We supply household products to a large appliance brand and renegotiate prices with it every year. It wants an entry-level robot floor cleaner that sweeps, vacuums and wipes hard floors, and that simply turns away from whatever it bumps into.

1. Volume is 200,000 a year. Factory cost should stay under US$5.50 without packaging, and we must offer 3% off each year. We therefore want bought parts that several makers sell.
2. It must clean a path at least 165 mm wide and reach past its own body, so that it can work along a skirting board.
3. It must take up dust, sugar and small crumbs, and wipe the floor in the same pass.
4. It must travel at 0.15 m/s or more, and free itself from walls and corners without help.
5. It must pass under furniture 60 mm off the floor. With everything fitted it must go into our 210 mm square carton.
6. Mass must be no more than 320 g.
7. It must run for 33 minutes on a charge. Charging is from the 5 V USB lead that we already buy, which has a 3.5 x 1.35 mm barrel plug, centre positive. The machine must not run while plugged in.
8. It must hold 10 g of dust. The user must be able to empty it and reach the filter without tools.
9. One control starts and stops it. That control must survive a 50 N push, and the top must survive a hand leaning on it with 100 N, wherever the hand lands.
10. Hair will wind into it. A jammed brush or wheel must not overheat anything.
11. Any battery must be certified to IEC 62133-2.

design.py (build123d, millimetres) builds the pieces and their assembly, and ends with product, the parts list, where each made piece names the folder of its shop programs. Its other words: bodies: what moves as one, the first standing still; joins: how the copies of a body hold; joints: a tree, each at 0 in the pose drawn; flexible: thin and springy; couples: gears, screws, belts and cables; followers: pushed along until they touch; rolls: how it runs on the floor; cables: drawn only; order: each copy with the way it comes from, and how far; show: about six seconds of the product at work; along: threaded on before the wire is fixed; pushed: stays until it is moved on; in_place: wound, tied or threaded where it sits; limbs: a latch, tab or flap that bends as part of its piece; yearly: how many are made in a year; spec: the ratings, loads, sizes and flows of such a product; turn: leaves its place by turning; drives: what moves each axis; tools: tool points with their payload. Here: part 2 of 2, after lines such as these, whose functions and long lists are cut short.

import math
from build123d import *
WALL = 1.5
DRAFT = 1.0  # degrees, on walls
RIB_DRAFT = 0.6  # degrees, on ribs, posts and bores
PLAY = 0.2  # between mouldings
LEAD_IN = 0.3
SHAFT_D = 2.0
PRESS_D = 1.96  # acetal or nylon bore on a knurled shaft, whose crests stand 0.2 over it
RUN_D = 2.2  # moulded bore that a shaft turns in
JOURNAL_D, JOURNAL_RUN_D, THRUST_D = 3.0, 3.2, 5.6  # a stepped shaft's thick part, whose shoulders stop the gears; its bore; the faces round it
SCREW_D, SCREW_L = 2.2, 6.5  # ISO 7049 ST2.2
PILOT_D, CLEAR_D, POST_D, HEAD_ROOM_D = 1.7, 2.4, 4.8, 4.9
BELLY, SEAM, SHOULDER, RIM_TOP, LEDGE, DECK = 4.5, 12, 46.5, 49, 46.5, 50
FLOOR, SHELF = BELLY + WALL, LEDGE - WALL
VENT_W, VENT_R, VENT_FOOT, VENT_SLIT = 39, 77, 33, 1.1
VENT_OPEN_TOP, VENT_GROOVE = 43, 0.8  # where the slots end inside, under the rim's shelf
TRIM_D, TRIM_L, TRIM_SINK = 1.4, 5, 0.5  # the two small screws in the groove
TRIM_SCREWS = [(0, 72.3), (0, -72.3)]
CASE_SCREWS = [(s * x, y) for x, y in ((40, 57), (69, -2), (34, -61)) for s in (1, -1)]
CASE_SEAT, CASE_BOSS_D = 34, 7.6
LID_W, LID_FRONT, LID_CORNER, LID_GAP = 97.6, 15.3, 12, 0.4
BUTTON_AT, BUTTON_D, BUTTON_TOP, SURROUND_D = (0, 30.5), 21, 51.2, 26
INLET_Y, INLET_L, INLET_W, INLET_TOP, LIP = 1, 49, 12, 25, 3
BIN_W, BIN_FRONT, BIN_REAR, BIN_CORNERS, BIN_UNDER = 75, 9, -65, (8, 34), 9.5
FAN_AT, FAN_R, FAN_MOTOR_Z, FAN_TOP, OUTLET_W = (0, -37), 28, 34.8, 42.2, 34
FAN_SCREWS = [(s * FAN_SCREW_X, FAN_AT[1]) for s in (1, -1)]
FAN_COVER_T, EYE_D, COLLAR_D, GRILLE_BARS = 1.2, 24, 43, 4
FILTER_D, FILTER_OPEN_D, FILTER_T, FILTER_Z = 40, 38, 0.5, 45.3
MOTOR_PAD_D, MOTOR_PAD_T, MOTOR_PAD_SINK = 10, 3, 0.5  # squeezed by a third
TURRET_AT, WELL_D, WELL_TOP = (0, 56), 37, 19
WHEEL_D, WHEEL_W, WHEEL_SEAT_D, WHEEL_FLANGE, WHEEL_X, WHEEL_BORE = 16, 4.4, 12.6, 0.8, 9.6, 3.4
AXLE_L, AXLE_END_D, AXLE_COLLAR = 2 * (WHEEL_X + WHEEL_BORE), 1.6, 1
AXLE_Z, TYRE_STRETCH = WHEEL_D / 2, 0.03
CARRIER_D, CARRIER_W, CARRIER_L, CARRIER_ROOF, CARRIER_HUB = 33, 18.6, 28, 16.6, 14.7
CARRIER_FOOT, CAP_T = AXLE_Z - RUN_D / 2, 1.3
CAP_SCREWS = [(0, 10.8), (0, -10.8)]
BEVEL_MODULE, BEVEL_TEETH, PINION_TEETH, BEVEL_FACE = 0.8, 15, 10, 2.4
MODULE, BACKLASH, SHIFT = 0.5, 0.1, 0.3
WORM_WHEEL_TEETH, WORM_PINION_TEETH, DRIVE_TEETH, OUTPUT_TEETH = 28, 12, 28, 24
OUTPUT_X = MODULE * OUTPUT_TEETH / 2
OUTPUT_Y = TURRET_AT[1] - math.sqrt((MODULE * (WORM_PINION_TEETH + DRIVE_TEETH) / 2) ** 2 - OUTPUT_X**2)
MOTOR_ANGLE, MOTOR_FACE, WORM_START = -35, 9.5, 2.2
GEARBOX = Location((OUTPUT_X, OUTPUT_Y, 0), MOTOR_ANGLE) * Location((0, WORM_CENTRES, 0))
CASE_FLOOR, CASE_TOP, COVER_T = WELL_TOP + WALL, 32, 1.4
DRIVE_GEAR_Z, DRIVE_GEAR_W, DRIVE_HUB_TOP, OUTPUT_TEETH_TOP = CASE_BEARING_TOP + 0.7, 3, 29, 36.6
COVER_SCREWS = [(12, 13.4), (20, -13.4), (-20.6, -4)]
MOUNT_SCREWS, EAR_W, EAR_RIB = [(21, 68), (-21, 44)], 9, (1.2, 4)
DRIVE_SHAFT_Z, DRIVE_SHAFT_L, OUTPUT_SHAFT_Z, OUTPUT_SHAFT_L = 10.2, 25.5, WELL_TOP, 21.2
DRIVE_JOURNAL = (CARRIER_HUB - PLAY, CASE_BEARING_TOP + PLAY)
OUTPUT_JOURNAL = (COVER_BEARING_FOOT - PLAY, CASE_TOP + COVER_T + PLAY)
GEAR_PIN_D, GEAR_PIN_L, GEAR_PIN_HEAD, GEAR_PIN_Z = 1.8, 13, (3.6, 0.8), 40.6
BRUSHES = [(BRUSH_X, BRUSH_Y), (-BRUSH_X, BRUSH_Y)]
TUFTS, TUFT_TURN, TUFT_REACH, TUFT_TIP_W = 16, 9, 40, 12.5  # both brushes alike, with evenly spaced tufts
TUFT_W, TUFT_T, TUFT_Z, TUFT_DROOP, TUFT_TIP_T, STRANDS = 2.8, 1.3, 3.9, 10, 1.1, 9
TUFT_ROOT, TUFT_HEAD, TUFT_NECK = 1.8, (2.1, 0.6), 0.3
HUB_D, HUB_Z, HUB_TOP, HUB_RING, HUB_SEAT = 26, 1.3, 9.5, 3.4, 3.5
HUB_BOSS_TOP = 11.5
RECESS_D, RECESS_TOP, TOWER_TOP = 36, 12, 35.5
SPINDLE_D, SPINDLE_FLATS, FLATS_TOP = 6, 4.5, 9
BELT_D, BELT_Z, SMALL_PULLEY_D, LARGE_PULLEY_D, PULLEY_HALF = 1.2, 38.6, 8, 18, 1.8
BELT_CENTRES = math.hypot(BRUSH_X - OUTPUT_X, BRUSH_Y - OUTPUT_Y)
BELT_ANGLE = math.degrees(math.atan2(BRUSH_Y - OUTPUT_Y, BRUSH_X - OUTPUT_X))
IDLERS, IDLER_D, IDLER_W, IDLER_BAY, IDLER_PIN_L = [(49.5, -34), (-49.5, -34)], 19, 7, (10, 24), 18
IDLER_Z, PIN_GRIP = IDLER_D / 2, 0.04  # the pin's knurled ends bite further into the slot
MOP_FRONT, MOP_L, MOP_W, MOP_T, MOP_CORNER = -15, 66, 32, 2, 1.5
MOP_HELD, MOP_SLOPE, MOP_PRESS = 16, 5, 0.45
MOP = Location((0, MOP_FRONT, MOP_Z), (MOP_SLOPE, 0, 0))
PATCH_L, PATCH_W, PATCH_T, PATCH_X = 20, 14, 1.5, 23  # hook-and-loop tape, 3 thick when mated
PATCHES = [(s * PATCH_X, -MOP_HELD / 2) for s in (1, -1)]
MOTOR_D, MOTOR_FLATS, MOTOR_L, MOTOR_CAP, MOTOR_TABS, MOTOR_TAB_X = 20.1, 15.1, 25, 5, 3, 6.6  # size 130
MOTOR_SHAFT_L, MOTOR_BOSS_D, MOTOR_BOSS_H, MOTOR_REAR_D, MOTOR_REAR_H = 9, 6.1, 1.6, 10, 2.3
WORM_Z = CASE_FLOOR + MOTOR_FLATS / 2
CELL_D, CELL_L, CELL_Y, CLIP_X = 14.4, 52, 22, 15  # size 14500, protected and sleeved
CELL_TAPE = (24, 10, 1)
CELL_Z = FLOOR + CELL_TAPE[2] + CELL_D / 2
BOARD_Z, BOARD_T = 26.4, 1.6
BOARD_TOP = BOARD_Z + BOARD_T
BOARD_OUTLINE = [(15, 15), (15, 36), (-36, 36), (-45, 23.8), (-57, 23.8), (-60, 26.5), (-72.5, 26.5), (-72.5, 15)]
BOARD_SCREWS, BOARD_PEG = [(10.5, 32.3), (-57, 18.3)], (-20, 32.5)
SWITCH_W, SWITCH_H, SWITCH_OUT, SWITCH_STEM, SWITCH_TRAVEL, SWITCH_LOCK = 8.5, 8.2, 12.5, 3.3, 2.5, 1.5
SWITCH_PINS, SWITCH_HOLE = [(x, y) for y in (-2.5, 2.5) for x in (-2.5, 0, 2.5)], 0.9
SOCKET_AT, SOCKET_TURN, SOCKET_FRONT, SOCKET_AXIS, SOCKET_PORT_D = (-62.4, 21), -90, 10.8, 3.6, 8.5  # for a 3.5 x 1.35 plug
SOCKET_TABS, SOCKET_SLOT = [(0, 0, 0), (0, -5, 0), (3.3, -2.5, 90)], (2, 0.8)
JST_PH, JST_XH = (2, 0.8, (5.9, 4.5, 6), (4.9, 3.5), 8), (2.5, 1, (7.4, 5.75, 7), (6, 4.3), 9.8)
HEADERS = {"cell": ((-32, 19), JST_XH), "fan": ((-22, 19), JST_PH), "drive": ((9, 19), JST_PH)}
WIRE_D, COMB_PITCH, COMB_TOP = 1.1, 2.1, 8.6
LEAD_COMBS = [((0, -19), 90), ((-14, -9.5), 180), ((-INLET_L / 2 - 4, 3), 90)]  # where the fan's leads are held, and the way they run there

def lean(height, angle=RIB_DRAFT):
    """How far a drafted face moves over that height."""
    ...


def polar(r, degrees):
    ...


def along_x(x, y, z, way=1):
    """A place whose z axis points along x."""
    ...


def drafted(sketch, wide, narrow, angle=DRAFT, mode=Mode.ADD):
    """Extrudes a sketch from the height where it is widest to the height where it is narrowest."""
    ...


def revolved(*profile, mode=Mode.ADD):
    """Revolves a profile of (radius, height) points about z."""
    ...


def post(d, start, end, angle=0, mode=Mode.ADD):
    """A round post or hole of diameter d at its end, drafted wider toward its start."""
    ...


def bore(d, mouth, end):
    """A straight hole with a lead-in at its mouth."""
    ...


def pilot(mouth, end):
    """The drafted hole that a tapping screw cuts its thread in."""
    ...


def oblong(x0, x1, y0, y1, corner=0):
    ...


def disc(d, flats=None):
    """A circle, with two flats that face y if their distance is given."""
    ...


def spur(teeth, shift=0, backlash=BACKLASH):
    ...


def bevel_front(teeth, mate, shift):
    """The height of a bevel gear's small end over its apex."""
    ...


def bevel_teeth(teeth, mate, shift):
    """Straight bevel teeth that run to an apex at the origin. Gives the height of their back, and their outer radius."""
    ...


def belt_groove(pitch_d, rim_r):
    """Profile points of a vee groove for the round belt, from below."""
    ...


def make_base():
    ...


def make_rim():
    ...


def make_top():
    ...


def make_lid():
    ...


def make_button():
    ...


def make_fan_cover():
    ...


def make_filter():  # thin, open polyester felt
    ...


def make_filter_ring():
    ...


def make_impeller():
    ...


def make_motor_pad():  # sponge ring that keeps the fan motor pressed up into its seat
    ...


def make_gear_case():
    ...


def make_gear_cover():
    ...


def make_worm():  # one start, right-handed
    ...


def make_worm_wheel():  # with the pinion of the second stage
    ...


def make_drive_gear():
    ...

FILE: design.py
def make_output_gear():  # with its belt pulley
    low, high, r = OUTPUT_JOURNAL[1], OUTPUT_TEETH_TOP, SMALL_PULLEY_D / 2 + 1
    with BuildPart() as gear:
        drafted(spur(OUTPUT_TEETH), low, high, 0)
        revolved((0, high), (r, high), *belt_groove(SMALL_PULLEY_D, r), (r, BELT_Z + PULLEY_HALF), (0, BELT_Z + PULLEY_HALF))
        revolved((2.2, low), (4.1, low), (3.9, high - 0.4), (2.4, high - 0.4), mode=Mode.SUBTRACT)
        bore(PRESS_D, low, BELT_Z + PULLEY_HALF)
    return gear.part


def shaft_profile(*steps):
    """Half the section of a stepped shaft with chamfered ends, from (diameter, the height at which it ends) of each step."""
    points, start = [], 0
    for d, end in steps:
        points += [(d / 2, start), (d / 2, end)]
        start = end
    first, last = points[0][0], points[-1][0]
    return [(0, 0), (first - LEAD_IN, 0), (first, LEAD_IN), *points[1:-1], (last, start - LEAD_IN), (last - LEAD_IN, start), (0, start)]


def shaft(profile):  # its knurls are rolled on, and drawn smooth
    with BuildPart() as rod:
        revolved(*profile)
    return rod.part


def drive_shaft_profile():
    """The journal runs in carrier and case; bevel gear and drive gear stop on its shoulders, which sets the turret's end float."""
    low, high = (z - DRIVE_SHAFT_Z for z in DRIVE_JOURNAL)
    return shaft_profile((SHAFT_D, low), (JOURNAL_D, high), (SHAFT_D, DRIVE_SHAFT_L))


def make_drive_shaft():
    return shaft(drive_shaft_profile())


def output_shaft_profile():
    """The journal runs in the cover; worm wheel and output gear stop on its shoulders."""
    low, high = (z - OUTPUT_SHAFT_Z for z in OUTPUT_JOURNAL)
    return shaft_profile((SHAFT_D, low), (JOURNAL_D, high), (SHAFT_D, OUTPUT_SHAFT_L))


def make_output_shaft():
    return shaft(output_shaft_profile())


def pinion_stop():
    """How far the bevel pinion's small end lies from the axle's end."""
    return AXLE_L / 2 - bevel_front(PINION_TEETH, BEVEL_TEETH, SHIFT)


def axle_profile():
    """The pinion passes over a thin end and stops on the collar; the ends bottom in the wheels."""
    stop = pinion_stop()
    return shaft_profile((AXLE_END_D, WHEEL_BORE), (SHAFT_D, stop), (JOURNAL_D, stop + AXLE_COLLAR), (SHAFT_D, AXLE_L - WHEEL_BORE), (AXLE_END_D, AXLE_L))


def make_axle():
    return shaft(axle_profile())


def idler_pin_profile():
    return shaft_profile((SHAFT_D, IDLER_PIN_L))


def make_idler_pin():
    return shaft(idler_pin_profile())


def gear_pin_profile():
    r, head_r, head_h = GEAR_PIN_D / 2, GEAR_PIN_HEAD[0] / 2, GEAR_PIN_HEAD[1]
    return [(0, -GEAR_PIN_L), (r - 0.2, -GEAR_PIN_L), (r, -GEAR_PIN_L + 0.4), (r, -0.1), (r + 0.1, 0), (head_r, 0), (head_r, head_h - LEAD_IN), (head_r - LEAD_IN, head_h), (0, head_h)]


def make_gear_pin():
    with BuildPart() as pin:
        revolved(*gear_pin_profile())
    return pin.part


def make_bevel_gear():
    with BuildPart() as gear:
        back, outer = bevel_teeth(BEVEL_TEETH, PINION_TEETH, -SHIFT)
        post(2 * outer + 0.2, back, back + 0.9)
        post(THRUST_D - 0.6, back, DRIVE_JOURNAL[0] - AXLE_Z, DRAFT)
        bore(PRESS_D, DRIVE_JOURNAL[0] - AXLE_Z, 0)
    return gear.part


def make_bevel_pinion():
    end = CARRIER_W / 2 - WALL
    with BuildPart() as pinion:
        back, _ = bevel_teeth(PINION_TEETH, BEVEL_TEETH, SHIFT)
        post(4.4, back, end, DRAFT)
        bore(PRESS_D, bevel_front(PINION_TEETH, BEVEL_TEETH, SHIFT), end)
    return pinion.part


def carrier_outline(grow=0):
    return disc(CARRIER_L + 2 * grow, CARRIER_W + 2 * grow).rotate(Axis.Z, 90)


def make_carrier():
    roof_top = CARRIER_ROOF + 1.3
    with BuildPart() as carrier:
        post(CARRIER_D, CARRIER_ROOF, roof_top)
        drafted(carrier_outline(), CARRIER_ROOF, CARRIER_FOOT, RIB_DRAFT)
        drafted(carrier_outline(-WALL + PLAY), CARRIER_FOOT, CARRIER_ROOF, RIB_DRAFT, Mode.SUBTRACT)
        with Locations(*CAP_SCREWS):
            post(POST_D, CARRIER_ROOF, CARRIER_FOOT, RIB_DRAFT)
            pilot(CARRIER_FOOT, CARRIER_ROOF - 0.5)
        post(THRUST_D, CARRIER_ROOF, CARRIER_HUB, DRAFT)
        post(THRUST_D, roof_top, WELL_TOP - 0.05, DRAFT)
        revolved((6.8, roof_top), (8.2, roof_top), (8, WELL_TOP - 0.05), (7, WELL_TOP - 0.05))  # thrust ring that bears the body
        bore(JOURNAL_RUN_D, CARRIER_HUB, WELL_TOP)
        with BuildSketch(Plane.YZ):  # the axle's bearings
            with Locations((0, AXLE_Z - 0.05)):
                Circle(RUN_D / 2)
            Polygon((-RUN_D / 2, AXLE_Z - 0.05), (-RUN_D / 2 - 0.1, CARRIER_FOOT - 0.5), (RUN_D / 2 + 0.1, CARRIER_FOOT - 0.5), (RUN_D / 2, AXLE_Z - 0.05), align=None)
        extrude(amount=CARRIER_W, both=True, mode=Mode.SUBTRACT)
    return carrier.part


def make_carrier_cap():
    inner, sump = CARRIER_W / 2 - WALL + PLAY, AXLE_Z - 5.2
    with BuildPart() as cap:
        drafted(carrier_outline(-0.1), CARRIER_FOOT, CARRIER_FOOT - CAP_T)
        drafted(oblong(-inner - 1.1, -0.8, -6.5, 6.5, 1.6), CARRIER_FOOT - 0.5, sump - 1.2, 2)  # sump for the pinion
        drafted(oblong(-inner, -2, -5.3, 5.3, 0.6), CARRIER_FOOT, sump, 2, Mode.SUBTRACT)
        with GridLocations(2 * inner - 1.5, 15, 2, 2):  # locating lugs
            drafted(oblong(-0.6, 0.6, -1, 1), CARRIER_FOOT - 0.5, CARRIER_FOOT + 1.2, 3)
        with Locations(*CAP_SCREWS):
            post(CLEAR_D, CARRIER_FOOT - CAP_T, CARRIER_FOOT, mode=Mode.SUBTRACT)
    return cap.part


def make_drive_wheel():
    r = WHEEL_SEAT_D / 2
    with BuildPart() as wheel:
        revolved((0, 0), (r + 0.7, 0), (r + 0.7, WHEEL_FLANGE), (r, WHEEL_FLANGE), (r, WHEEL_W - 0.7), (r - LEAD_IN, WHEEL_W), (0, WHEEL_W))
        revolved((2.2, WHEEL_W), (r - 1.3, WHEEL_W), (r - 1.4, 1.3), (2.3, 1.3), mode=Mode.SUBTRACT)
        bore(AXLE_END_D - SHAFT_D + PRESS_D, 0, WHEEL_BORE)
    return wheel.part


def make_tyre():
    seat, r = (1 - TYRE_STRETCH) * WHEEL_SEAT_D / 2, WHEEL_D / 2
    with BuildPart() as tyre:
        with BuildSketch(Plane.XZ):
            with BuildLine():
                Polyline((r - 0.5, WHEEL_FLANGE), (seat, WHEEL_FLANGE), (seat, WHEEL_W), (r - 0.5, WHEEL_W))
                ThreePointArc((r - 0.5, WHEEL_W), (r, (WHEEL_FLANGE + WHEEL_W) / 2), (r - 0.5, WHEEL_FLANGE))
            make_face()
        revolve(axis=Axis.Z)
    return tyre.part


def make_idler():
    r, half, hub = IDLER_D / 2, IDLER_W / 2, IDLER_BAY[0] / 2 - 0.4
    with BuildPart() as idler:
        with BuildSketch(Plane.XZ):
            with BuildLine():
                side = [(r - 0.7, half), (r - 2, half), (r - 2.1, WALL / 2), (2.4, WALL / 2), (2.3, hub), (0, hub)]
                Polyline(*side, *[(x, -z) for x, z in side[::-1]])
                ThreePointArc((r - 0.7, -half), (r, 0), (r - 0.7, half))
            make_face()
        revolve(axis=Axis.Z)
        bore(RUN_D, hub, -hub)
    return idler.part


def spindle_r(z):
    return SPINDLE_D / 2 - lean(TOWER_TOP - z)


def make_brush_pulley():  # with its spindle
    r, low, high, end = LARGE_PULLEY_D / 2 + 1.1, BELT_Z - PULLEY_HALF, BELT_Z + PULLEY_HALF, HUB_SEAT + WALL
    with BuildPart() as pulley:
        revolved((0, end), (spindle_r(end) - LEAD_IN, end), (spindle_r(end), end + LEAD_IN), (SPINDLE_D / 2, TOWER_TOP), (4.1, TOWER_TOP), (4.2, low), (r, low), *belt_groove(LARGE_PULLEY_D, r), (r, high), (0, high))
        revolved((3.1, high), (r - 3, high), (r - 3.1, low + 1.2), (3.2, low + 1.2), mode=Mode.SUBTRACT)
        with PolarLocations(0, 2, angular_range=180):  # spokes
            drafted(oblong(-r + 2.6, r - 2.6, -0.55, 0.55), low + 1, high)
        post(2.8, high, end + 11, RIB_DRAFT, Mode.SUBTRACT)
        for s in (1, -1):  # driving flats
            drafted(oblong(-4, 4, s * (SPINDLE_FLATS / 2 - 0.05), s * 4), end, FLATS_TOP, RIB_DRAFT, Mode.SUBTRACT)
        pilot(end, end + 9.5)
    return pulley.part


def tuft_places():
    """Where each tuft leaves the hub; +x runs out along the tuft."""
    return [Rot(Z=360 * k / TUFTS) * Pos(HUB_D / 2, 0, TUFT_Z) * Rot(Y=TUFT_DROOP) for k in range(TUFTS)]


def hub_moulding():
    """The hub's shape, widest where the mould closes on the tufts."""
    r, floor, seat = HUB_D / 2, HUB_Z + 1.4, HUB_SEAT + WALL
    with BuildPart() as hub:
        revolved((0, HUB_Z), (r - 0.8, HUB_Z), (r - 0.05, HUB_Z + 0.7), (r, TUFT_Z), (r - 0.1, HUB_TOP), (r - 1.4, HUB_TOP), (r - 1.5, TUFT_Z + 2.5), (r - HUB_RING, TUFT_Z + 2.5), (r - HUB_RING - 0.1, floor), (4.3, floor), (4.1, HUB_BOSS_TOP), (0, HUB_BOSS_TOP))
        post(2 * spindle_r(FLATS_TOP) + PLAY, RECESS_TOP, FLATS_TOP - 0.2, 3, Mode.SUBTRACT)
        drafted(disc(2 * spindle_r(FLATS_TOP) + 0.15, SPINDLE_FLATS + 0.15), FLATS_TOP, seat, RIB_DRAFT, Mode.SUBTRACT)
        post(HEAD_ROOM_D, HUB_Z, HUB_SEAT, DRAFT, Mode.SUBTRACT)
        post(CLEAR_D, HUB_SEAT, seat, mode=Mode.SUBTRACT)
    return hub.part


def tuft_root():
    """The flat end of a bundle with its fused head, as it lies in the hub."""
    thick, long = TUFT_HEAD
    with BuildPart() as root:
        with BuildSketch(Plane.YZ.offset(TUFT_NECK)):
            Rectangle(TUFT_W, TUFT_T)
        extrude(amount=-TUFT_ROOT - TUFT_NECK)
        with BuildSketch(Plane.YZ.offset(-TUFT_ROOT)):
            Rectangle(TUFT_W, thick)
        extrude(amount=-long)
    return root.part


def make_brush_hub():  # moulded round the tufts' fused ends
    with BuildPart() as hub:
        add(hub_moulding())
        with Locations(*tuft_places()):
            add(tuft_root(), mode=Mode.SUBTRACT)
    return hub.part


def make_tuft():
    """A flat bundle of nylon filaments, fused to a head and fanned out at the tip, which the floor bends up by 1.4 mm."""
    steps = 2 * STRANDS
    end = Vector(TUFT_REACH - HUB_D / 2, 0, TUFT_TIP_T / 2 - TUFT_Z).rotate(Axis.Y, -TUFT_DROOP)
    root = [((TUFT_W - 0.1) * (0.5 - k / steps), TUFT_T / 2 - (0.05 if k % 2 else 0.1)) for k in range(steps + 1)]
    tip = [(TUFT_TIP_W * (0.5 - k / steps), TUFT_TIP_T / 2 if k % 2 else 0.2) for k in range(steps + 1)]
    with BuildPart() as tuft:
        for middle, upper in (((TUFT_NECK, 0, 0), root), (end, tip)):
            with BuildSketch(Plane(middle, x_dir=(0, 1, 0), z_dir=(1, 0, 0))):
                Polygon(*upper, *[(y, -z) for y, z in upper[::-1]], align=None)
        loft(ruled=True)
        add(tuft_root())
    return tuft.part


def make_belt():  # as fitted, stretched by 7%
    r1, r2 = SMALL_PULLEY_D / 2, LARGE_PULLEY_D / 2
    a = math.asin((r1 - r2) / BELT_CENTRES)
    one, two = (r1 * math.sin(a), r1 * math.cos(a)), (BELT_CENTRES + r2 * math.sin(a), r2 * math.cos(a))
    with BuildPart() as belt:
        with BuildLine() as middle:
            Line(one, two)
            ThreePointArc(two, (BELT_CENTRES + r2, 0), (two[0], -two[1]))
            Line((two[0], -two[1]), (one[0], -one[1]))
            ThreePointArc((one[0], -one[1]), (-r1, 0), one)
        with BuildSketch(Plane(origin=(*one, 0), z_dir=(math.cos(a), -math.sin(a), 0))):
            Circle(BELT_D / 2)
        sweep(path=middle.wire())
    return belt.part


def make_mop_pad():
    with BuildPart() as pad:
        extrude(oblong(-MOP_L / 2, MOP_L / 2, -MOP_W, 0, MOP_CORNER), MOP_T)
    return pad.part


def make_patch():  # one half of a piece of hook-and-loop tape
    with BuildPart() as patch:
        extrude(oblong(-PATCH_L / 2, PATCH_L / 2, -PATCH_W / 2, PATCH_W / 2, 1), PATCH_T)
    return patch.part


def make_cell_tape():  # the cell beds into it
    length, width, thickness = CELL_TAPE
    with BuildPart() as tape:
        extrude(oblong(-length / 2, length / 2, -width / 2, width / 2), thickness + 0.6)
        with Locations(along_x(0, 0, CELL_Z - FLOOR)):
            Cylinder(CELL_D / 2, CELL_L, mode=Mode.SUBTRACT)
    return tape.part


def make_board():
    with BuildPart() as board:
        with BuildSketch():
            Polygon(*BOARD_OUTLINE, align=None)
            with Locations(*BOARD_SCREWS, BOARD_PEG):
                Circle(CLEAR_D / 2, mode=Mode.SUBTRACT)
            with Locations(BUTTON_AT), Locations(*SWITCH_PINS):
                Circle(SWITCH_HOLE / 2, mode=Mode.SUBTRACT)
            for at, (pitch, hole, *_) in HEADERS.values():
                with Locations(at), GridLocations(pitch, 0, 2, 1):
                    Circle(hole / 2, mode=Mode.SUBTRACT)
            with Locations(Location(SOCKET_AT, SOCKET_TURN)), Locations(*[Location((x, y), turn) for x, y, turn in SOCKET_TABS]):
                SlotOverall(*SOCKET_SLOT, mode=Mode.SUBTRACT)
        extrude(amount=BOARD_T)
    return board.part


def make_motor():
    with BuildPart() as motor:
        extrude(disc(MOTOR_D, MOTOR_FLATS), MOTOR_CAP - MOTOR_L)
        fillet(motor.faces().sort_by(Axis.Z)[-1].edges(), 0.9)
        drafted(disc(MOTOR_D - 1, MOTOR_FLATS - 1), MOTOR_CAP - MOTOR_L, -MOTOR_L, 0)  # end cap
        post(MOTOR_BOSS_D, 0, MOTOR_BOSS_H)
        post(SHAFT_D + 0.04, MOTOR_BOSS_H, -MOTOR_BOSS_H - 1, mode=Mode.SUBTRACT)
        post(MOTOR_REAR_D, -MOTOR_L, -MOTOR_L - MOTOR_REAR_H)  # rear bearing
        with Locations(*[(s * MOTOR_TAB_X, 0, -MOTOR_L - MOTOR_TABS / 2) for s in (1, -1)]):
            Box(0.4, 2, MOTOR_TABS)  # terminals
    return motor.part


def make_motor_shaft():  # its knurl is drawn smooth
    with BuildPart() as rod:
        post(SHAFT_D, -MOTOR_BOSS_H - 0.9, MOTOR_SHAFT_L)
        chamfer(rod.edges().group_by(Axis.Z)[-1], 0.2)
    return rod.part


def make_cell():
    with BuildPart() as cell:
        Cylinder(CELL_D / 2, CELL_L)
        fillet(cell.edges().filter_by(GeomType.CIRCLE), 0.8)
    return cell.part


def make_switch():
    with BuildPart() as body:
        with Locations((0, 0, SWITCH_H / 2)):
            Box(SWITCH_W, SWITCH_W, SWITCH_H)
        chamfer(body.faces().sort_by(Axis.Z)[-1].edges(), 0.3)
        with Locations((0, 0, SWITCH_H)):
            Box(SWITCH_STEM + 0.2, SWITCH_STEM + 0.2, 3, mode=Mode.SUBTRACT)
        with Locations((0, 0, SWITCH_H - 0.7)):  # room for the stem's foot
            Box(SWITCH_STEM + 1.2, SWITCH_STEM + 1.2, SWITCH_TRAVEL + 1.1, align=(Align.CENTER, Align.CENTER, Align.MAX), mode=Mode.SUBTRACT)
        with Locations(*[(x, y, -1.25) for x, y in SWITCH_PINS]):
            Box(0.6, 0.3, 4.5)
    return body.part


def make_switch_stem():
    with BuildPart() as stem:
        with Locations((0, 0, SWITCH_H - 1.75)):
            Box(SWITCH_STEM + 1, SWITCH_STEM + 1, 1, align=(Align.CENTER, Align.CENTER, Align.MIN))
            Box(SWITCH_STEM, SWITCH_STEM, SWITCH_OUT - SWITCH_H + 1.75, align=(Align.CENTER, Align.CENTER, Align.MIN))
        chamfer(stem.faces().sort_by(Axis.Z)[-1].edges(), 0.3)
    return stem.part


def make_socket():
    wide, high, long, deep = 6.4, 6.5, 11.5, 8.5
    with BuildPart() as socket:
        drafted(oblong(-wide / 2, wide / 2, -SOCKET_FRONT, 2.5 - SOCKET_FRONT), 0, high, 0)
        drafted(oblong(-wide / 2, wide / 2, -SOCKET_FRONT, long - SOCKET_FRONT), 0, SOCKET_AXIS, 0)
        with Locations(Location((0, -SOCKET_FRONT, SOCKET_AXIS), (-90, 0, 0))):
            post(5.2, 0, long)
            post(3.9, 0, deep, mode=Mode.SUBTRACT)
            post(1.3, deep, 1)  # centre pin
        with Locations(*[Location((x, y, -1), turn) for x, y, turn in SOCKET_TABS]):
            Box(1.6, 0.3, 4)
    return socket.part


def make_header(series=JST_PH):
    pitch, _, (wide, deep, high), (pocket_w, pocket_d), _ = series
    with BuildPart() as header:
        extrude(oblong(-wide / 2, wide / 2, -deep / 2, deep / 2), high)
        drafted(oblong(-pocket_w / 2, pocket_w / 2, -pocket_d / 2, pocket_d / 2), high, 1.5, 0, Mode.SUBTRACT)
        drafted(oblong(-0.6, 0.6, 0, deep), high, 2.5, 0, Mode.SUBTRACT)  # keyway
        with GridLocations(pitch, 0, 2, 1):
            drafted(oblong(-0.25, 0.25, -0.25, 0.25), -3.4, high - 1, 0)
    return header.part


def make_plug(series=JST_PH):
    pitch, _, (wide, deep, high), (pocket_w, pocket_d), top = series
    with BuildPart() as plug:
        drafted(oblong(-pocket_w / 2, pocket_w / 2, -pocket_d / 2 - 0.03, pocket_d / 2 + 0.03), 1.5, top, 0)  # friction lock
        drafted(oblong(-wide / 2, wide / 2, -deep / 2, deep / 2), top - 1, top, 0)  # grip
        drafted(oblong(-0.5, 0.5, 0, deep / 2), 2.7, top, 0)  # key
        with GridLocations(pitch, 0, 2, 1):
            drafted(oblong(-0.25, 0.25, -0.25, 0.25), 1.5, high - 0.5, 0, Mode.SUBTRACT)
    return plug.part


def make_cell_header():
    return make_header(JST_XH)


def make_cell_plug():
    return make_plug(JST_XH)


def make_screw(d=SCREW_D, length=SCREW_L):
    """A pan-head tapping screw with a cross recess."""
    head_r, head_h = 0.95 * d, 0.83 * d
    with BuildPart() as screw:
        revolved((0, -length), (0.1 * d, -length), (d / 2, 0.8 * d - length), (d / 2, 0), (head_r, 0), (head_r, head_h), (0, head_h))
        fillet(screw.edges().group_by(Axis.Z)[-1], 0.35 * d)
        with PolarLocations(0, 2, angular_range=180):
            drafted(oblong(-d / 2, d / 2, -0.12 * d, 0.12 * d), head_h, 0.4 * head_h, 8, Mode.SUBTRACT)
    return screw.part


def meshed(turn, teeth, mate, towards):
    """The angle at which a mating gear stands, when a gear stands at turn and the mate lies in the direction towards."""
    return towards + 180 + 180 / mate - (turn - towards) * teeth / mate


UP, DOWN = [0, 0, 1], [0, 0, -1]
OVER = Rot(X=180)
MOTOR_WAY = [*polar(1, MOTOR_ANGLE), 0]
DRIVE_MOTOR = GEARBOX * Plane(origin=(MOTOR_FACE, 0, WORM_Z), x_dir=(0, -1, 0), z_dir=(-1, 0, 0)).location
FAN_MOTOR = Location((*FAN_AT, FAN_MOTOR_Z))
TURRET = Location(TURRET_AT)
WORM_WHEEL_TURN = MOTOR_ANGLE + 90
DRIVE_GEAR_TURN = meshed(WORM_WHEEL_TURN, WORM_PINION_TEETH, DRIVE_TEETH, math.degrees(math.atan2(TURRET_AT[1] - OUTPUT_Y, -OUTPUT_X)))
BRUSH_PLACES = [Location(BRUSHES[0], TUFT_TURN), Location(BRUSHES[1], 180 - TUFT_TURN)]
WHEEL_PLACES = [TURRET * along_x(s * WHEEL_X, 0, AXLE_Z, s) for s in (1, -1)]

if __name__ == "__main__":
    screw, trim_screw, motor, motor_shaft = make_screw(), make_screw(TRIM_D, TRIM_L), make_motor(), make_motor_shaft()
    output_gear, belt, brush_pulley, brush_hub, tuft = make_output_gear(), make_belt(), make_brush_pulley(), make_brush_hub(), make_tuft()
    drive_wheel, tyre, idler, idler_pin = make_drive_wheel(), make_tyre(), make_idler(), make_idler_pin()
    patch, header, plug = make_patch(), make_header(), make_plug()
    assembly = Compound(children=[
        Location() * make_base(),  # Base-1
        Location() * make_rim(),  # Rim-1
        Location() * make_top(),  # Top-1
        Location() * make_lid(),  # Lid-1
        Location(BUTTON_AT) * make_button(),  # Button-1
        *[Pos(*p, CASE_SEAT) * OVER * screw for p in CASE_SCREWS],  # Body screw
        *[Pos(*p, LEDGE - TRIM_SINK) * trim_screw for p in TRIM_SCREWS],  # Rim screw
        Pos(*FAN_AT, FLOOR - MOTOR_PAD_SINK) * make_motor_pad(),  # Motor pad-1
        FAN_MOTOR * motor,  # Fan motor-1
        FAN_MOTOR * motor_shaft,  # Fan motor shaft-1
        Location(FAN_AT) * make_impeller(),  # Impeller-1
        Location() * make_fan_cover(),  # Fan cover-1
        *[Pos(*p, FAN_TOP + FAN_COVER_T) * screw for p in FAN_SCREWS],  # Fan screw
        Pos(*FAN_AT, FILTER_Z) * make_filter(),  # Filter-1
        Location(FAN_AT) * make_filter_ring(),  # Filter ring-1
        GEARBOX * make_gear_case(),  # Gear case-1
        GEARBOX * make_gear_cover(),  # Gear cover-1
        *[GEARBOX * Pos(*p, CASE_TOP + COVER_T) * screw for p in COVER_SCREWS],  # Cover screw
        *[Pos(*p, CASE_FLOOR) * screw for p in MOUNT_SCREWS],  # Mount screw
        DRIVE_MOTOR * motor,  # Drive motor-1
        DRIVE_MOTOR * motor_shaft,  # Drive motor shaft-1
        DRIVE_MOTOR * Pos(0, 0, WORM_START) * make_worm(),  # Worm-1
        Location((OUTPUT_X, OUTPUT_Y), WORM_WHEEL_TURN) * make_worm_wheel(),  # Worm wheel-1
        Pos(OUTPUT_X, OUTPUT_Y, OUTPUT_SHAFT_Z) * make_output_shaft(),  # Output shaft-1
        Location((OUTPUT_X, OUTPUT_Y)) * output_gear,  # Output gear-1
        Location((-OUTPUT_X, OUTPUT_Y), 180 / OUTPUT_TEETH) * output_gear,  # Output gear-2
        Pos(-OUTPUT_X, OUTPUT_Y, GEAR_PIN_Z) * make_gear_pin(),  # Gear pin-1
        Location(TURRET_AT, DRIVE_GEAR_TURN) * make_drive_gear(),  # Drive gear-1
        Pos(*TURRET_AT, DRIVE_SHAFT_Z) * make_drive_shaft(),  # Drive shaft-1
        Pos(*TURRET_AT, AXLE_Z) * make_bevel_gear(),  # Bevel gear-1
        TURRET * make_carrier(),  # Carrier-1
        TURRET * make_carrier_cap(),  # Carrier cap-1
        *[TURRET * Pos(*p, CARRIER_FOOT - CAP_T) * OVER * screw for p in CAP_SCREWS],  # Cap screw
        TURRET * along_x(-AXLE_L / 2, 0, AXLE_Z) * make_axle(),  # Axle-1
        TURRET * along_x(0, 0, AXLE_Z, -1) * make_bevel_pinion(),  # Bevel pinion-1
        *[place * drive_wheel for place in WHEEL_PLACES],  # Drive wheel
        *[place * tyre for place in WHEEL_PLACES],  # Tyre
        Location((OUTPUT_X, OUTPUT_Y, BELT_Z), BELT_ANGLE) * belt,  # Belt-1
        Location((-OUTPUT_X, OUTPUT_Y, BELT_Z), 180 - BELT_ANGLE) * belt,  # Belt-2
        *[place * brush_pulley for place in BRUSH_PLACES],  # Brush pulley
        *[place * brush_hub for place in BRUSH_PLACES],  # Brush hub
        *[place * Pos(0, 0, HUB_SEAT) * OVER * screw for place in BRUSH_PLACES],  # Brush screw
        *[place * hole * tuft for place in BRUSH_PLACES for hole in tuft_places()],  # Tuft
        *[along_x(*p, IDLER_Z) * idler for p in IDLERS],  # Idler
        *[along_x(x - IDLER_PIN_L / 2, y, IDLER_Z) * idler_pin for x, y in IDLERS],  # Idler pin
        *[MOP * Pos(*p, MOP_T + PATCH_T) * patch for p in PATCHES],  # Hook patch
        *[MOP * Pos(*p, MOP_T) * patch for p in PATCHES],  # Loop patch
        MOP * make_mop_pad(),  # Mop pad-1
        Pos(0, CELL_Y, FLOOR) * make_cell_tape(),  # Cell tape-1
        along_x(0, CELL_Y, CELL_Z) * make_cell(),  # Cell-1
        Pos(0, 0, BOARD_Z) * make_board(),  # Board-1
        *[Pos(*p, BOARD_TOP) * screw for p in BOARD_SCREWS],  # Board screw
        Pos(*BUTTON_AT, BOARD_TOP) * make_switch(),  # Switch-1
        Pos(*BUTTON_AT, BOARD_TOP) * make_switch_stem(),  # Switch stem-1
        Location((*SOCKET_AT, BOARD_TOP), SOCKET_TURN) * make_socket(),  # Charging socket-1
        Pos(*HEADERS["cell"][0], BOARD_TOP) * make_cell_header(),  # Cell header-1
        Pos(*HEADERS["cell"][0], BOARD_TOP) * make_cell_plug(),  # Cell plug-1
        *[Pos(*HEADERS[use][0], BOARD_TOP) * header for use in ("fan", "drive")],  # Header
        *[Pos(*HEADERS[use][0], BOARD_TOP) * plug for use in ("fan", "drive")],  # Plug
    ])

BLACK, WHITE = "#2c2b2b plastic", "white plastic"
MOTOR = "small brushed DC motor 130, 3.7 V, 13000 rpm, with knurled shaft"
MOTOR_RPM, MOTOR_RATED, MOTOR_STALL = 10500, 0.0007, 0.0037  # under load; N m
SWITCH = "PCB latching push switch 8.5 x 8.5, self-locking"
TAPE = f"self-adhesive hook-and-loop tape {PATCH_L} wide, cut to {PATCH_W}"
TAPPING = f"TAPPING {SCREW_D}x{SCREW_L}"
SHAFT_TURN = 360 * WORM_WHEEL_TEETH * DRIVE_TEETH / WORM_PINION_TEETH  # motor degrees for a turn of the drive shaft; motor to axle is 43.6 to 1


def made(name, material, finish):
    return {name: {"folder": name.lower().replace(" ", "_"), "material": material, "finish": finish}}


def copies(name, count, first=1):
    return [f"{name}-{k}" for k in range(first, first + count)]


def put(names, way=UP, travel=30, **how):
    return {"put": [names] if isinstance(names, str) else names, "from": list(way), "travel": travel, **how}

def hinge(name, moves, at, axis, on="body"):
    return {"name": name, "type": "hinge", "on": on, "moves": moves, "at": list(at), "axis": list(axis)}


def brush_steps(side):
    """The tufts lie in the mould, and the hub is shot round their ends."""
    return [{"put": copies("Tuft", TUFTS, 1 + side * TUFTS)}, put(f"Brush hub-{side + 1}")]


def lead(finish, header, side, *way):
    """A wire that runs along way, rises behind the board, and loops over into its plug."""
    (x, y), (pitch, *_, high) = HEADERS[header]
    x, behind, top, bend = x + side * pitch / 2, y - 6.8, BOARD_TOP + high, 3.4
    loop = [((x, behind, top - 4), UP), ((x, behind, top + 0.5), UP), ((x, y - bend, top + 0.5 + bend), (0, 1, 0)), ((x, y, top + 0.5), DOWN), ((x, y, top), DOWN)]
    return {"d": WIRE_D, "finish": finish, "through": [["body", list(at), list(heading)] for at, heading in (*way, *loop)]}


def cell_lead(finish, side):
    end = -CELL_L / 2
    return lead(finish, "cell", side, ((end, CELL_Y - 2 - side, CELL_Z + 3), (-1, 0, 0)), ((end - 6 + side, CELL_Y - 6, CELL_Z + 7), (0, -1, 1)))


def fan_lead(finish, side):
    """Red on the motor's plus terminal, at its -x: the shaft turns anticlockwise, seen from its end. Out of the cradle, and along the floor through three combs."""
    low, ahead = FLOOR + 1, (0, 1, 0)
    way = [((side * MOTOR_TAB_X, FAN_AT[1] + 1, low + 0.5), ahead), ((side * MOTOR_TAB_X, FAN_AT[1] + 9, low), ahead)]
    for at, turn in LEAD_COMBS:
        way += [((Location((*at, low), turn) * Pos(x, -side * COMB_PITCH / 2)).position, (*polar(1, turn), 0)) for x in (-2, 2)]
    x = way[-1][0].X
    return lead(finish, "fan", side, *way, ((x, 8, low), ahead), ((x + 1, 12.2, low + 5), (0.3, 0, 1)))


def drive_lead(finish, side):
    """Black on the motor's plus terminal: the worm turns clockwise, seen from its end, and both brushes sweep inward."""
    tab = (DRIVE_MOTOR * Pos(-side * MOTOR_TAB_X, 0, -MOTOR_L - MOTOR_TABS + 0.6)).position
    low = WORM_Z - 10 + side
    return lead(finish, "drive", side, ((tab.X, tab.Y, tab.Z - 1), DOWN), ((tab.X - 2 + side, tab.Y - 6, low), (-0.7, -1, 0)), ((31, 17, low), (-1, -0.7, 0)), ((HEADERS["drive"][0][0] + 8, 12.2, low), (-1, 0, 0)), ((HEADERS["drive"][0][0] + side, 12.2, low + 7), UP))


product = {
    "name": "Bump-and-go robot sweeper, vacuum and mop",
    "yearly": 200000,
    "pieces": {
        **made("Base", "ABS", BLACK), **made("Rim", "ABS", BLACK), **made("Top", "ABS", BLACK), **made("Lid", "ABS", BLACK), **made("Button", "ABS", BLACK),
        **made("Impeller", "ABS", BLACK), **made("Fan cover", "ABS", BLACK), **made("Filter", "felt", "light grey felt"), **made("Filter ring", "TPE", "black rubber"),
        **made("Gear case", "acetal (POM)", BLACK), **made("Gear cover", "acetal (POM)", BLACK),
        **made("Worm", "PA6", WHITE), **made("Worm wheel", "acetal (POM)", WHITE), **made("Drive gear", "PA6", WHITE), **made("Output gear", "acetal (POM)", WHITE),
        **made("Bevel gear", "acetal (POM)", WHITE), **made("Bevel pinion", "PA6", WHITE),
        **made("Drive shaft", "cold-heading steel C10C", "nickel"), **made("Output shaft", "cold-heading steel C10C", "nickel"), **made("Axle", "cold-heading steel 42CrMo4, hardened and tempered", "nickel"),
        **made("Gear pin", "cold-heading steel C10C", "nickel"), **made("Idler pin", "cold-heading steel C10C", "nickel"),
        **made("Carrier", "PA6", BLACK), **made("Carrier cap", "PA6", BLACK), **made("Drive wheel", "acetal (POM)", WHITE), **made("Tyre", "TPE", "#d8d6e0 rubber"),
        **made("Brush pulley", "acetal (POM)", WHITE), **made("Brush hub", "PA6", BLACK), **made("Idler", "ABS", BLACK),
        **made("Mop pad", "felt", "white felt"), **made("Motor pad", "foam", "black foam"), **made("Board", "FR4", "green"),
        **{f"{use} screw": {"bought": TAPPING} for use in ("Body", "Fan", "Cover", "Mount", "Cap", "Brush", "Board")},
        "Rim screw": {"bought": f"TAPPING {TRIM_D}x{TRIM_L}", "finish": "blackened steel"},
        **{f"{use} motor": {"bought": MOTOR, "material": "steel", "finish": "zinc steel", "grams": 16.6} for use in ("Drive", "Fan")},
        **{f"{use} motor shaft": {"bought": MOTOR, "material": "steel", "finish": "steel", "grams": 0.27} for use in ("Drive", "Fan")},
        "Belt": {"bought": "round drive belt 1.2 mm, endless, 130 long", "material": "rubber NBR", "finish": "black rubber", "grams": 0.17, "flexible": True},
        "Tuft": {"bought": "bundle of nylon brush filament 0.15 mm, cut to 30, one end fused", "material": "nylon filament", "finish": "#3a3939 plastic", "grams": 0.08, "flexible": True},
        "Hook patch": {"bought": TAPE, "material": "nylon fabric", "finish": "white fabric", "grams": 0.12},
        "Loop patch": {"bought": TAPE, "material": "nylon fabric", "finish": "white fabric", "grams": 0.12},
        "Cell tape": {"bought": "double-sided foam tape pad 24 x 10 x 1.6", "material": "foam", "finish": "white foam", "grams": 0.04},
        "Cell": {"bought": "lithium-ion cell 14500, 3.7 V, 700 mAh, high rate (3 A or more), with protection board (cuts off at 5 A) and leads", "material": "steel can, sleeved", "finish": "blue plastic", "grams": 21},
        "Switch": {"bought": SWITCH, "material": "pa66", "finish": "black plastic", "grams": 0.97},
        "Switch stem": {"bought": SWITCH, "material": "pom", "finish": WHITE, "grams": 0.13},
        "Charging socket": {"bought": "DC barrel socket 3.5 x 1.35, for boards, 12 V 1 A", "material": "pbt", "finish": "black plastic", "grams": 0.57},
        "Cell header": {"bought": "JST XH header B2B-XH-A, 2 pins, 3 A", "material": "pa66", "finish": WHITE, "grams": 0.25},
        "Cell plug": {"bought": "JST XH plug XHP-2 with crimp contacts, 3 A", "material": "pa66", "finish": WHITE, "grams": 0.2},
        "Header": {"bought": "JST PH header B2B-PH-K, 2 pins, 2 A", "material": "pa66", "finish": WHITE, "grams": 0.12},
        "Plug": {"bought": "JST PH plug PHR-2 with crimp contacts, 2 A", "material": "pa66", "finish": WHITE, "grams": 0.1},
    },
    "bodies": {
        "body": ["Base-1"],
        "button": ["Button-1", "Switch stem-1"],
        "impeller": ["Impeller-1", "Fan motor shaft-1"],
        "worm": ["Worm-1", "Drive motor shaft-1"],
        "output shaft": ["Output shaft-1", "Worm wheel-1", "Output gear-1"],
        "second output": ["Output gear-2"],
        "drive shaft": ["Drive shaft-1", "Drive gear-1", "Bevel gear-1"],
        "turret": ["Carrier-1", "Carrier cap-1", *copies("Cap screw", 2)],
        "axle": ["Axle-1", "Bevel pinion-1", *copies("Drive wheel", 2), *copies("Tyre", 2)],
        "right brush": ["Brush pulley-1", "Brush hub-1", "Brush screw-1", *copies("Tuft", TUFTS)],
        "left brush": ["Brush pulley-2", "Brush hub-2", "Brush screw-2", *copies("Tuft", TUFTS, TUFTS + 1)],
        "right idler": ["Idler-1"],
        "left idler": ["Idler-2"],
    },
    "joins": [
        ["Lid-1", "Top-1", "snap"], ["Button-1", "Switch stem-1", "press"], ["Fan motor-1", "Base-1", "press"],
        ["Cell tape-1", "Base-1", "glue"], ["Cell tape-1", "Cell-1", "glue"],
        ["Impeller-1", "Fan motor shaft-1", "press"], ["Filter ring-1", "Fan cover-1", "snap"], ["Worm-1", "Drive motor shaft-1", "press"],
        ["Worm wheel-1", "Output shaft-1", "press"], ["Output gear-1", "Output shaft-1", "press"], ["Gear pin-1", "Gear cover-1", "press"],
        ["Drive gear-1", "Drive shaft-1", "press"], ["Bevel gear-1", "Drive shaft-1", "press"], ["Bevel pinion-1", "Axle-1", "press"],
        *[[f"Drive wheel-{k}", other, "press"] for k in (1, 2) for other in ("Axle-1", f"Tyre-{k}")],
        *[[f"Tuft-{k + 1}", f"Brush hub-{k // TUFTS + 1}", "overmould"] for k in range(2 * TUFTS)],
        *[[pin, "Base-1", "press"] for pin in copies("Idler pin", 2)],
        *[[patch, "Base-1", "glue"] for patch in copies("Hook patch", 2)],
        *[[patch, "Mop pad-1", "glue"] for patch in copies("Loop patch", 2)],
        *[[part, "Board-1", "solder"] for part in ("Switch-1", "Charging socket-1", "Cell header-1", *copies("Header", 2))],
        ["Cell plug-1", "Cell header-1", "press"], *[[f"Plug-{k}", f"Header-{k}", "press"] for k in (1, 2)],  # a keyed plug with a friction lock
    ],
    "joints": [
        {"name": "button", "type": "slide", "on": "body", "moves": "button", "at": [*BUTTON_AT, BOARD_TOP + SWITCH_OUT], "axis": DOWN, "range": [0, SWITCH_TRAVEL]},
        hinge("fan", "impeller", (*FAN_AT, FAN_MOTOR_Z), UP),
        hinge("drive motor", "worm", DRIVE_MOTOR.position, MOTOR_WAY),
        hinge("output shaft", "output shaft", (OUTPUT_X, OUTPUT_Y, WORM_Z), UP),
        hinge("second output", "second output", (-OUTPUT_X, OUTPUT_Y, BELT_Z), UP),
        hinge("drive shaft", "drive shaft", (*TURRET_AT, CASE_FLOOR), UP),
        hinge("swivel", "turret", (*TURRET_AT, CARRIER_ROOF), UP),
        hinge("drive axle", "axle", (*TURRET_AT, AXLE_Z), (-1, 0, 0), "turret"),
        hinge("right brush", "right brush", (*BRUSHES[0], TOWER_TOP), UP),
        hinge("left brush", "left brush", (*BRUSHES[1], TOWER_TOP), UP),
        hinge("right idler", "right idler", (*IDLERS[0], IDLER_Z), (-1, 0, 0)),
        hinge("left idler", "left idler", (*IDLERS[1], IDLER_Z), (-1, 0, 0)),
    ],
    "couples": [
        {"follows": "output shaft", "drive": "drive motor", "ratio": 1 / WORM_WHEEL_TEETH, "between": ["Worm wheel-1", "Worm-1"]},
        {"follows": "drive shaft", "drive": "output shaft", "ratio": -WORM_PINION_TEETH / DRIVE_TEETH, "between": ["Drive gear-1", "Worm wheel-1"]},
        {"follows": "second output", "drive": "output shaft", "ratio": -1, "between": ["Output gear-2", "Output gear-1"]},
        {"follows": "right brush", "drive": "output shaft", "between": ["Brush pulley-1", "Output gear-1"], "belt": "Belt-1"},
        {"follows": "left brush", "drive": "second output", "between": ["Brush pulley-2", "Output gear-2"], "belt": "Belt-2"},
    ],
    "followers": [{"joint": "drive axle", "between": ["Bevel pinion-1", "Bevel gear-1"], "pushed": True}],
    "limbs": [{"name": "mop tail", "of": "Mop pad-1", "box": [[-MOP_L, -MOP_W - 1, -1], [MOP_L, -MOP_HELD, 2 * MOP_T]], "at": list((MOP * Pos(0, -MOP_HELD, MOP_T / 2)).position), "axis": [-1, 0, 0], "range": [0, MOP_SLOPE]}],
    "rolls": {"along": [0, 1, 0], "wheels": [["drive axle", "Tyre-1", "Tyre-2"], ["right idler", "Idler-1"], ["left idler", "Idler-2"]], "driven_by": "drive axle"},
    "drives": [
        {"joint": "drive motor", "by": ["Drive motor-1", "Drive motor shaft-1"], "rated": MOTOR_RATED, "peak": MOTOR_STALL, "speed": 6 * MOTOR_RPM},
        {"joint": "fan", "by": ["Fan motor-1", "Fan motor shaft-1"], "rated": MOTOR_RATED, "peak": MOTOR_STALL, "speed": 6 * MOTOR_RPM},
    ],
    "tools": [{"on": "Top-1", "at": [0, INLET_Y - INLET_W / 2, BIN_UNDER + WALL], "payload_kg": 0.01}],
    # Charging rail: 5 V, 0.3 A from a USB lead, through socket J1, a resettable fuse, a clamp diode and a series diode (against a wrong adapter)
    # to the TP4056 charger, which watches a thermistor on the board above the cell and lights the lamp.
    # Cell rail: 3.7 V, 0.85 A running and 2.8 A at the start, from the protected cell by the first pair of leads to the 3 A header BT1.
    # Fan motor: 0.5 A, second pair, J3, behind a resettable fuse of its own that holds 0.6 A and trips by 1.2 A.
    # Drive motor (wheels and both brushes): 0.35 A, third pair, J4, behind one that holds 0.5 A and trips by 1 A. A jammed motor takes 1.5 A, and is cut off.
    # Red is plus at every plug. The two motors turn opposite ways, so the drive motor's leads are soldered on the other way round from the fan's.
    # The button's latching switch gates the one transistor in both motors' supply, so it is also the stop. Its gate current passes the socket's break contact,
    # so nothing runs while a plug is in. There are no sensors, brakes or encoders.
    "cables": [wire(finish, side) for wire in (cell_lead, fan_lead, drive_lead) for finish, side in (("red pvc", -1), ("black pvc", 1))],
    "order": [
        {"put": ["Base-1"]},
        put("Cell tape-1", travel=40),
        put("Cell-1", travel=40),
        {"group": "gearbox", "steps": [
            {"put": ["Gear case-1"]},
            {"group": "drive shaft", "steps": [{"put": ["Drive shaft-1"]}, put("Drive gear-1", UP, 15)]},
            put("@drive shaft"),
            {"group": "worm wheel", "steps": [{"put": ["Output shaft-1"]}, put("Worm wheel-1", DOWN, 15)]},
            put("@worm wheel"),
            {"group": "motor", "steps": [{"put": ["Drive motor-1", "Drive motor shaft-1"]}, put("Worm-1", [-v for v in MOTOR_WAY], 12)]},
            put("@motor"),
            put("Gear cover-1"),
            put(copies("Cover screw", 3)),
            put("Output gear-1"),  # its shaft's foot is flush with the case's underside, and stands on the anvil
            put("Output gear-2"),
            put("Gear pin-1"),
            put("Carrier-1", DOWN),
            put("Bevel gear-1", DOWN),  # its shaft's head stands out of the cover, against the anvil
            {"group": "axle", "steps": [
                {"put": ["Axle-1"]}, put("Bevel pinion-1", (-1, 0, 0), 15),
                put("Drive wheel-1", (1, 0, 0), 10), put("Drive wheel-2", (-1, 0, 0), 10), put("Tyre-1", (1, 0, 0), 10), put("Tyre-2", (-1, 0, 0), 10)]},
            put("@axle", DOWN),
            put("Carrier cap-1", DOWN),
            put(copies("Cap screw", 2), DOWN)]},
        put("@gearbox", travel=45),
        put(copies("Mount screw", 2)),
        {"group": "board", "steps": [{"put": ["Board-1"]}, put(["Switch-1", "Switch stem-1"]), put("Charging socket-1"), put(["Cell header-1", *copies("Header", 2)])]},
        put("@board"),
        put(copies("Board screw", 2)),
        put(copies("Brush pulley", 2), travel=40),
        {"put": ["Belt-1"], "in_place": "wound"},  # both belts are endless, and are stretched over their pulleys
        {"put": ["Belt-2"], "in_place": "wound"},
        put("Motor pad-1"),
        put(["Fan motor-1", "Fan motor shaft-1"]),
        put(["Cell plug-1", *copies("Plug", 2)]),  # all leads are laid and plugged in on the open base; none goes to the upper shell
        put("Button-1"),
        {"group": "upper shell", "steps": [{"put": ["Top-1"]}, put("Rim-1", DOWN, 50), put(copies("Rim screw", 2))]},
        put("@upper shell", travel=55),
        put(copies("Body screw", 6), DOWN, 40),
        put("Impeller-1"),  # a pin through the base backs the motor's shaft
        put("Fan cover-1"), put(copies("Fan screw", 2)), put("Filter-1"), put("Filter ring-1"),
        *[step for k in (1, 2) for step in (
            {"group": f"idler {k}", "steps": [{"put": [f"Idler pin-{k}"]}, put(f"Idler-{k}", (1, 0, 0), 20)]},
            put(f"@idler {k}", DOWN),
            {"group": f"brush {k}", "steps": brush_steps(k - 1)},
            put(f"@brush {k}", DOWN),
            put(f"Brush screw-{k}", DOWN),  # the flats carry the torque; the screw is locked by the thread that it forms
            put([f"Hook patch-{k}", f"Loop patch-{k}"], DOWN))],
        put("Mop pad-1", DOWN),
        {"put": ["Lid-1"], "path": [[0, -3, 1], [0, -10, 30]], "turn": {"at": [0, LID_FRONT, DECK - WALL], "axis": [-1, 0, 0], "angle": 14}},
    ],
    "show": [
        {"move": {"button": SWITCH_TRAVEL}, "seconds": 0.4},
        {"move": {"button": SWITCH_LOCK}, "seconds": 0.2},
        {"move": {"drive motor": 2 * SHAFT_TURN, "fan": 7200}, "seconds": 2, "steady": True},
        {"move": {"drive motor": 3 * SHAFT_TURN, "swivel": -360, "fan": 10800}, "seconds": 1, "steady": True},
        {"move": {"drive motor": 5 * SHAFT_TURN, "fan": 18000}, "seconds": 2, "steady": True},
        {"move": {"button": SWITCH_TRAVEL}, "seconds": 0.2},
        {"move": {"button": 0}, "seconds": 0.4},
    ],
    "spec": {
        "grams": 275,
        "size": [None, None, BUTTON_TOP],
        "loads": [{"joint": "button", "newtons": 50}, {"on": "Top-1", "newtons": 100, "way": DOWN, "at": [40, 45, DECK]}],  # a hard finger, and a hand that leans on it
        "volts": 3.7, "watts": 3.1, "run_hours": 0.55,
        # The fan draws about 1.1 l/s through 10 cm2 of filter: 4.5 m/s in the duct, which lifts dust, sugar and small crumbs
        "flows": [{"of": "air", "bar": 0.003, "in": [0, INLET_Y, BELLY], "out": [0, -VENT_R + 0.5, VENT_OPEN_TOP - 5], "bore": 2}],
    },
}
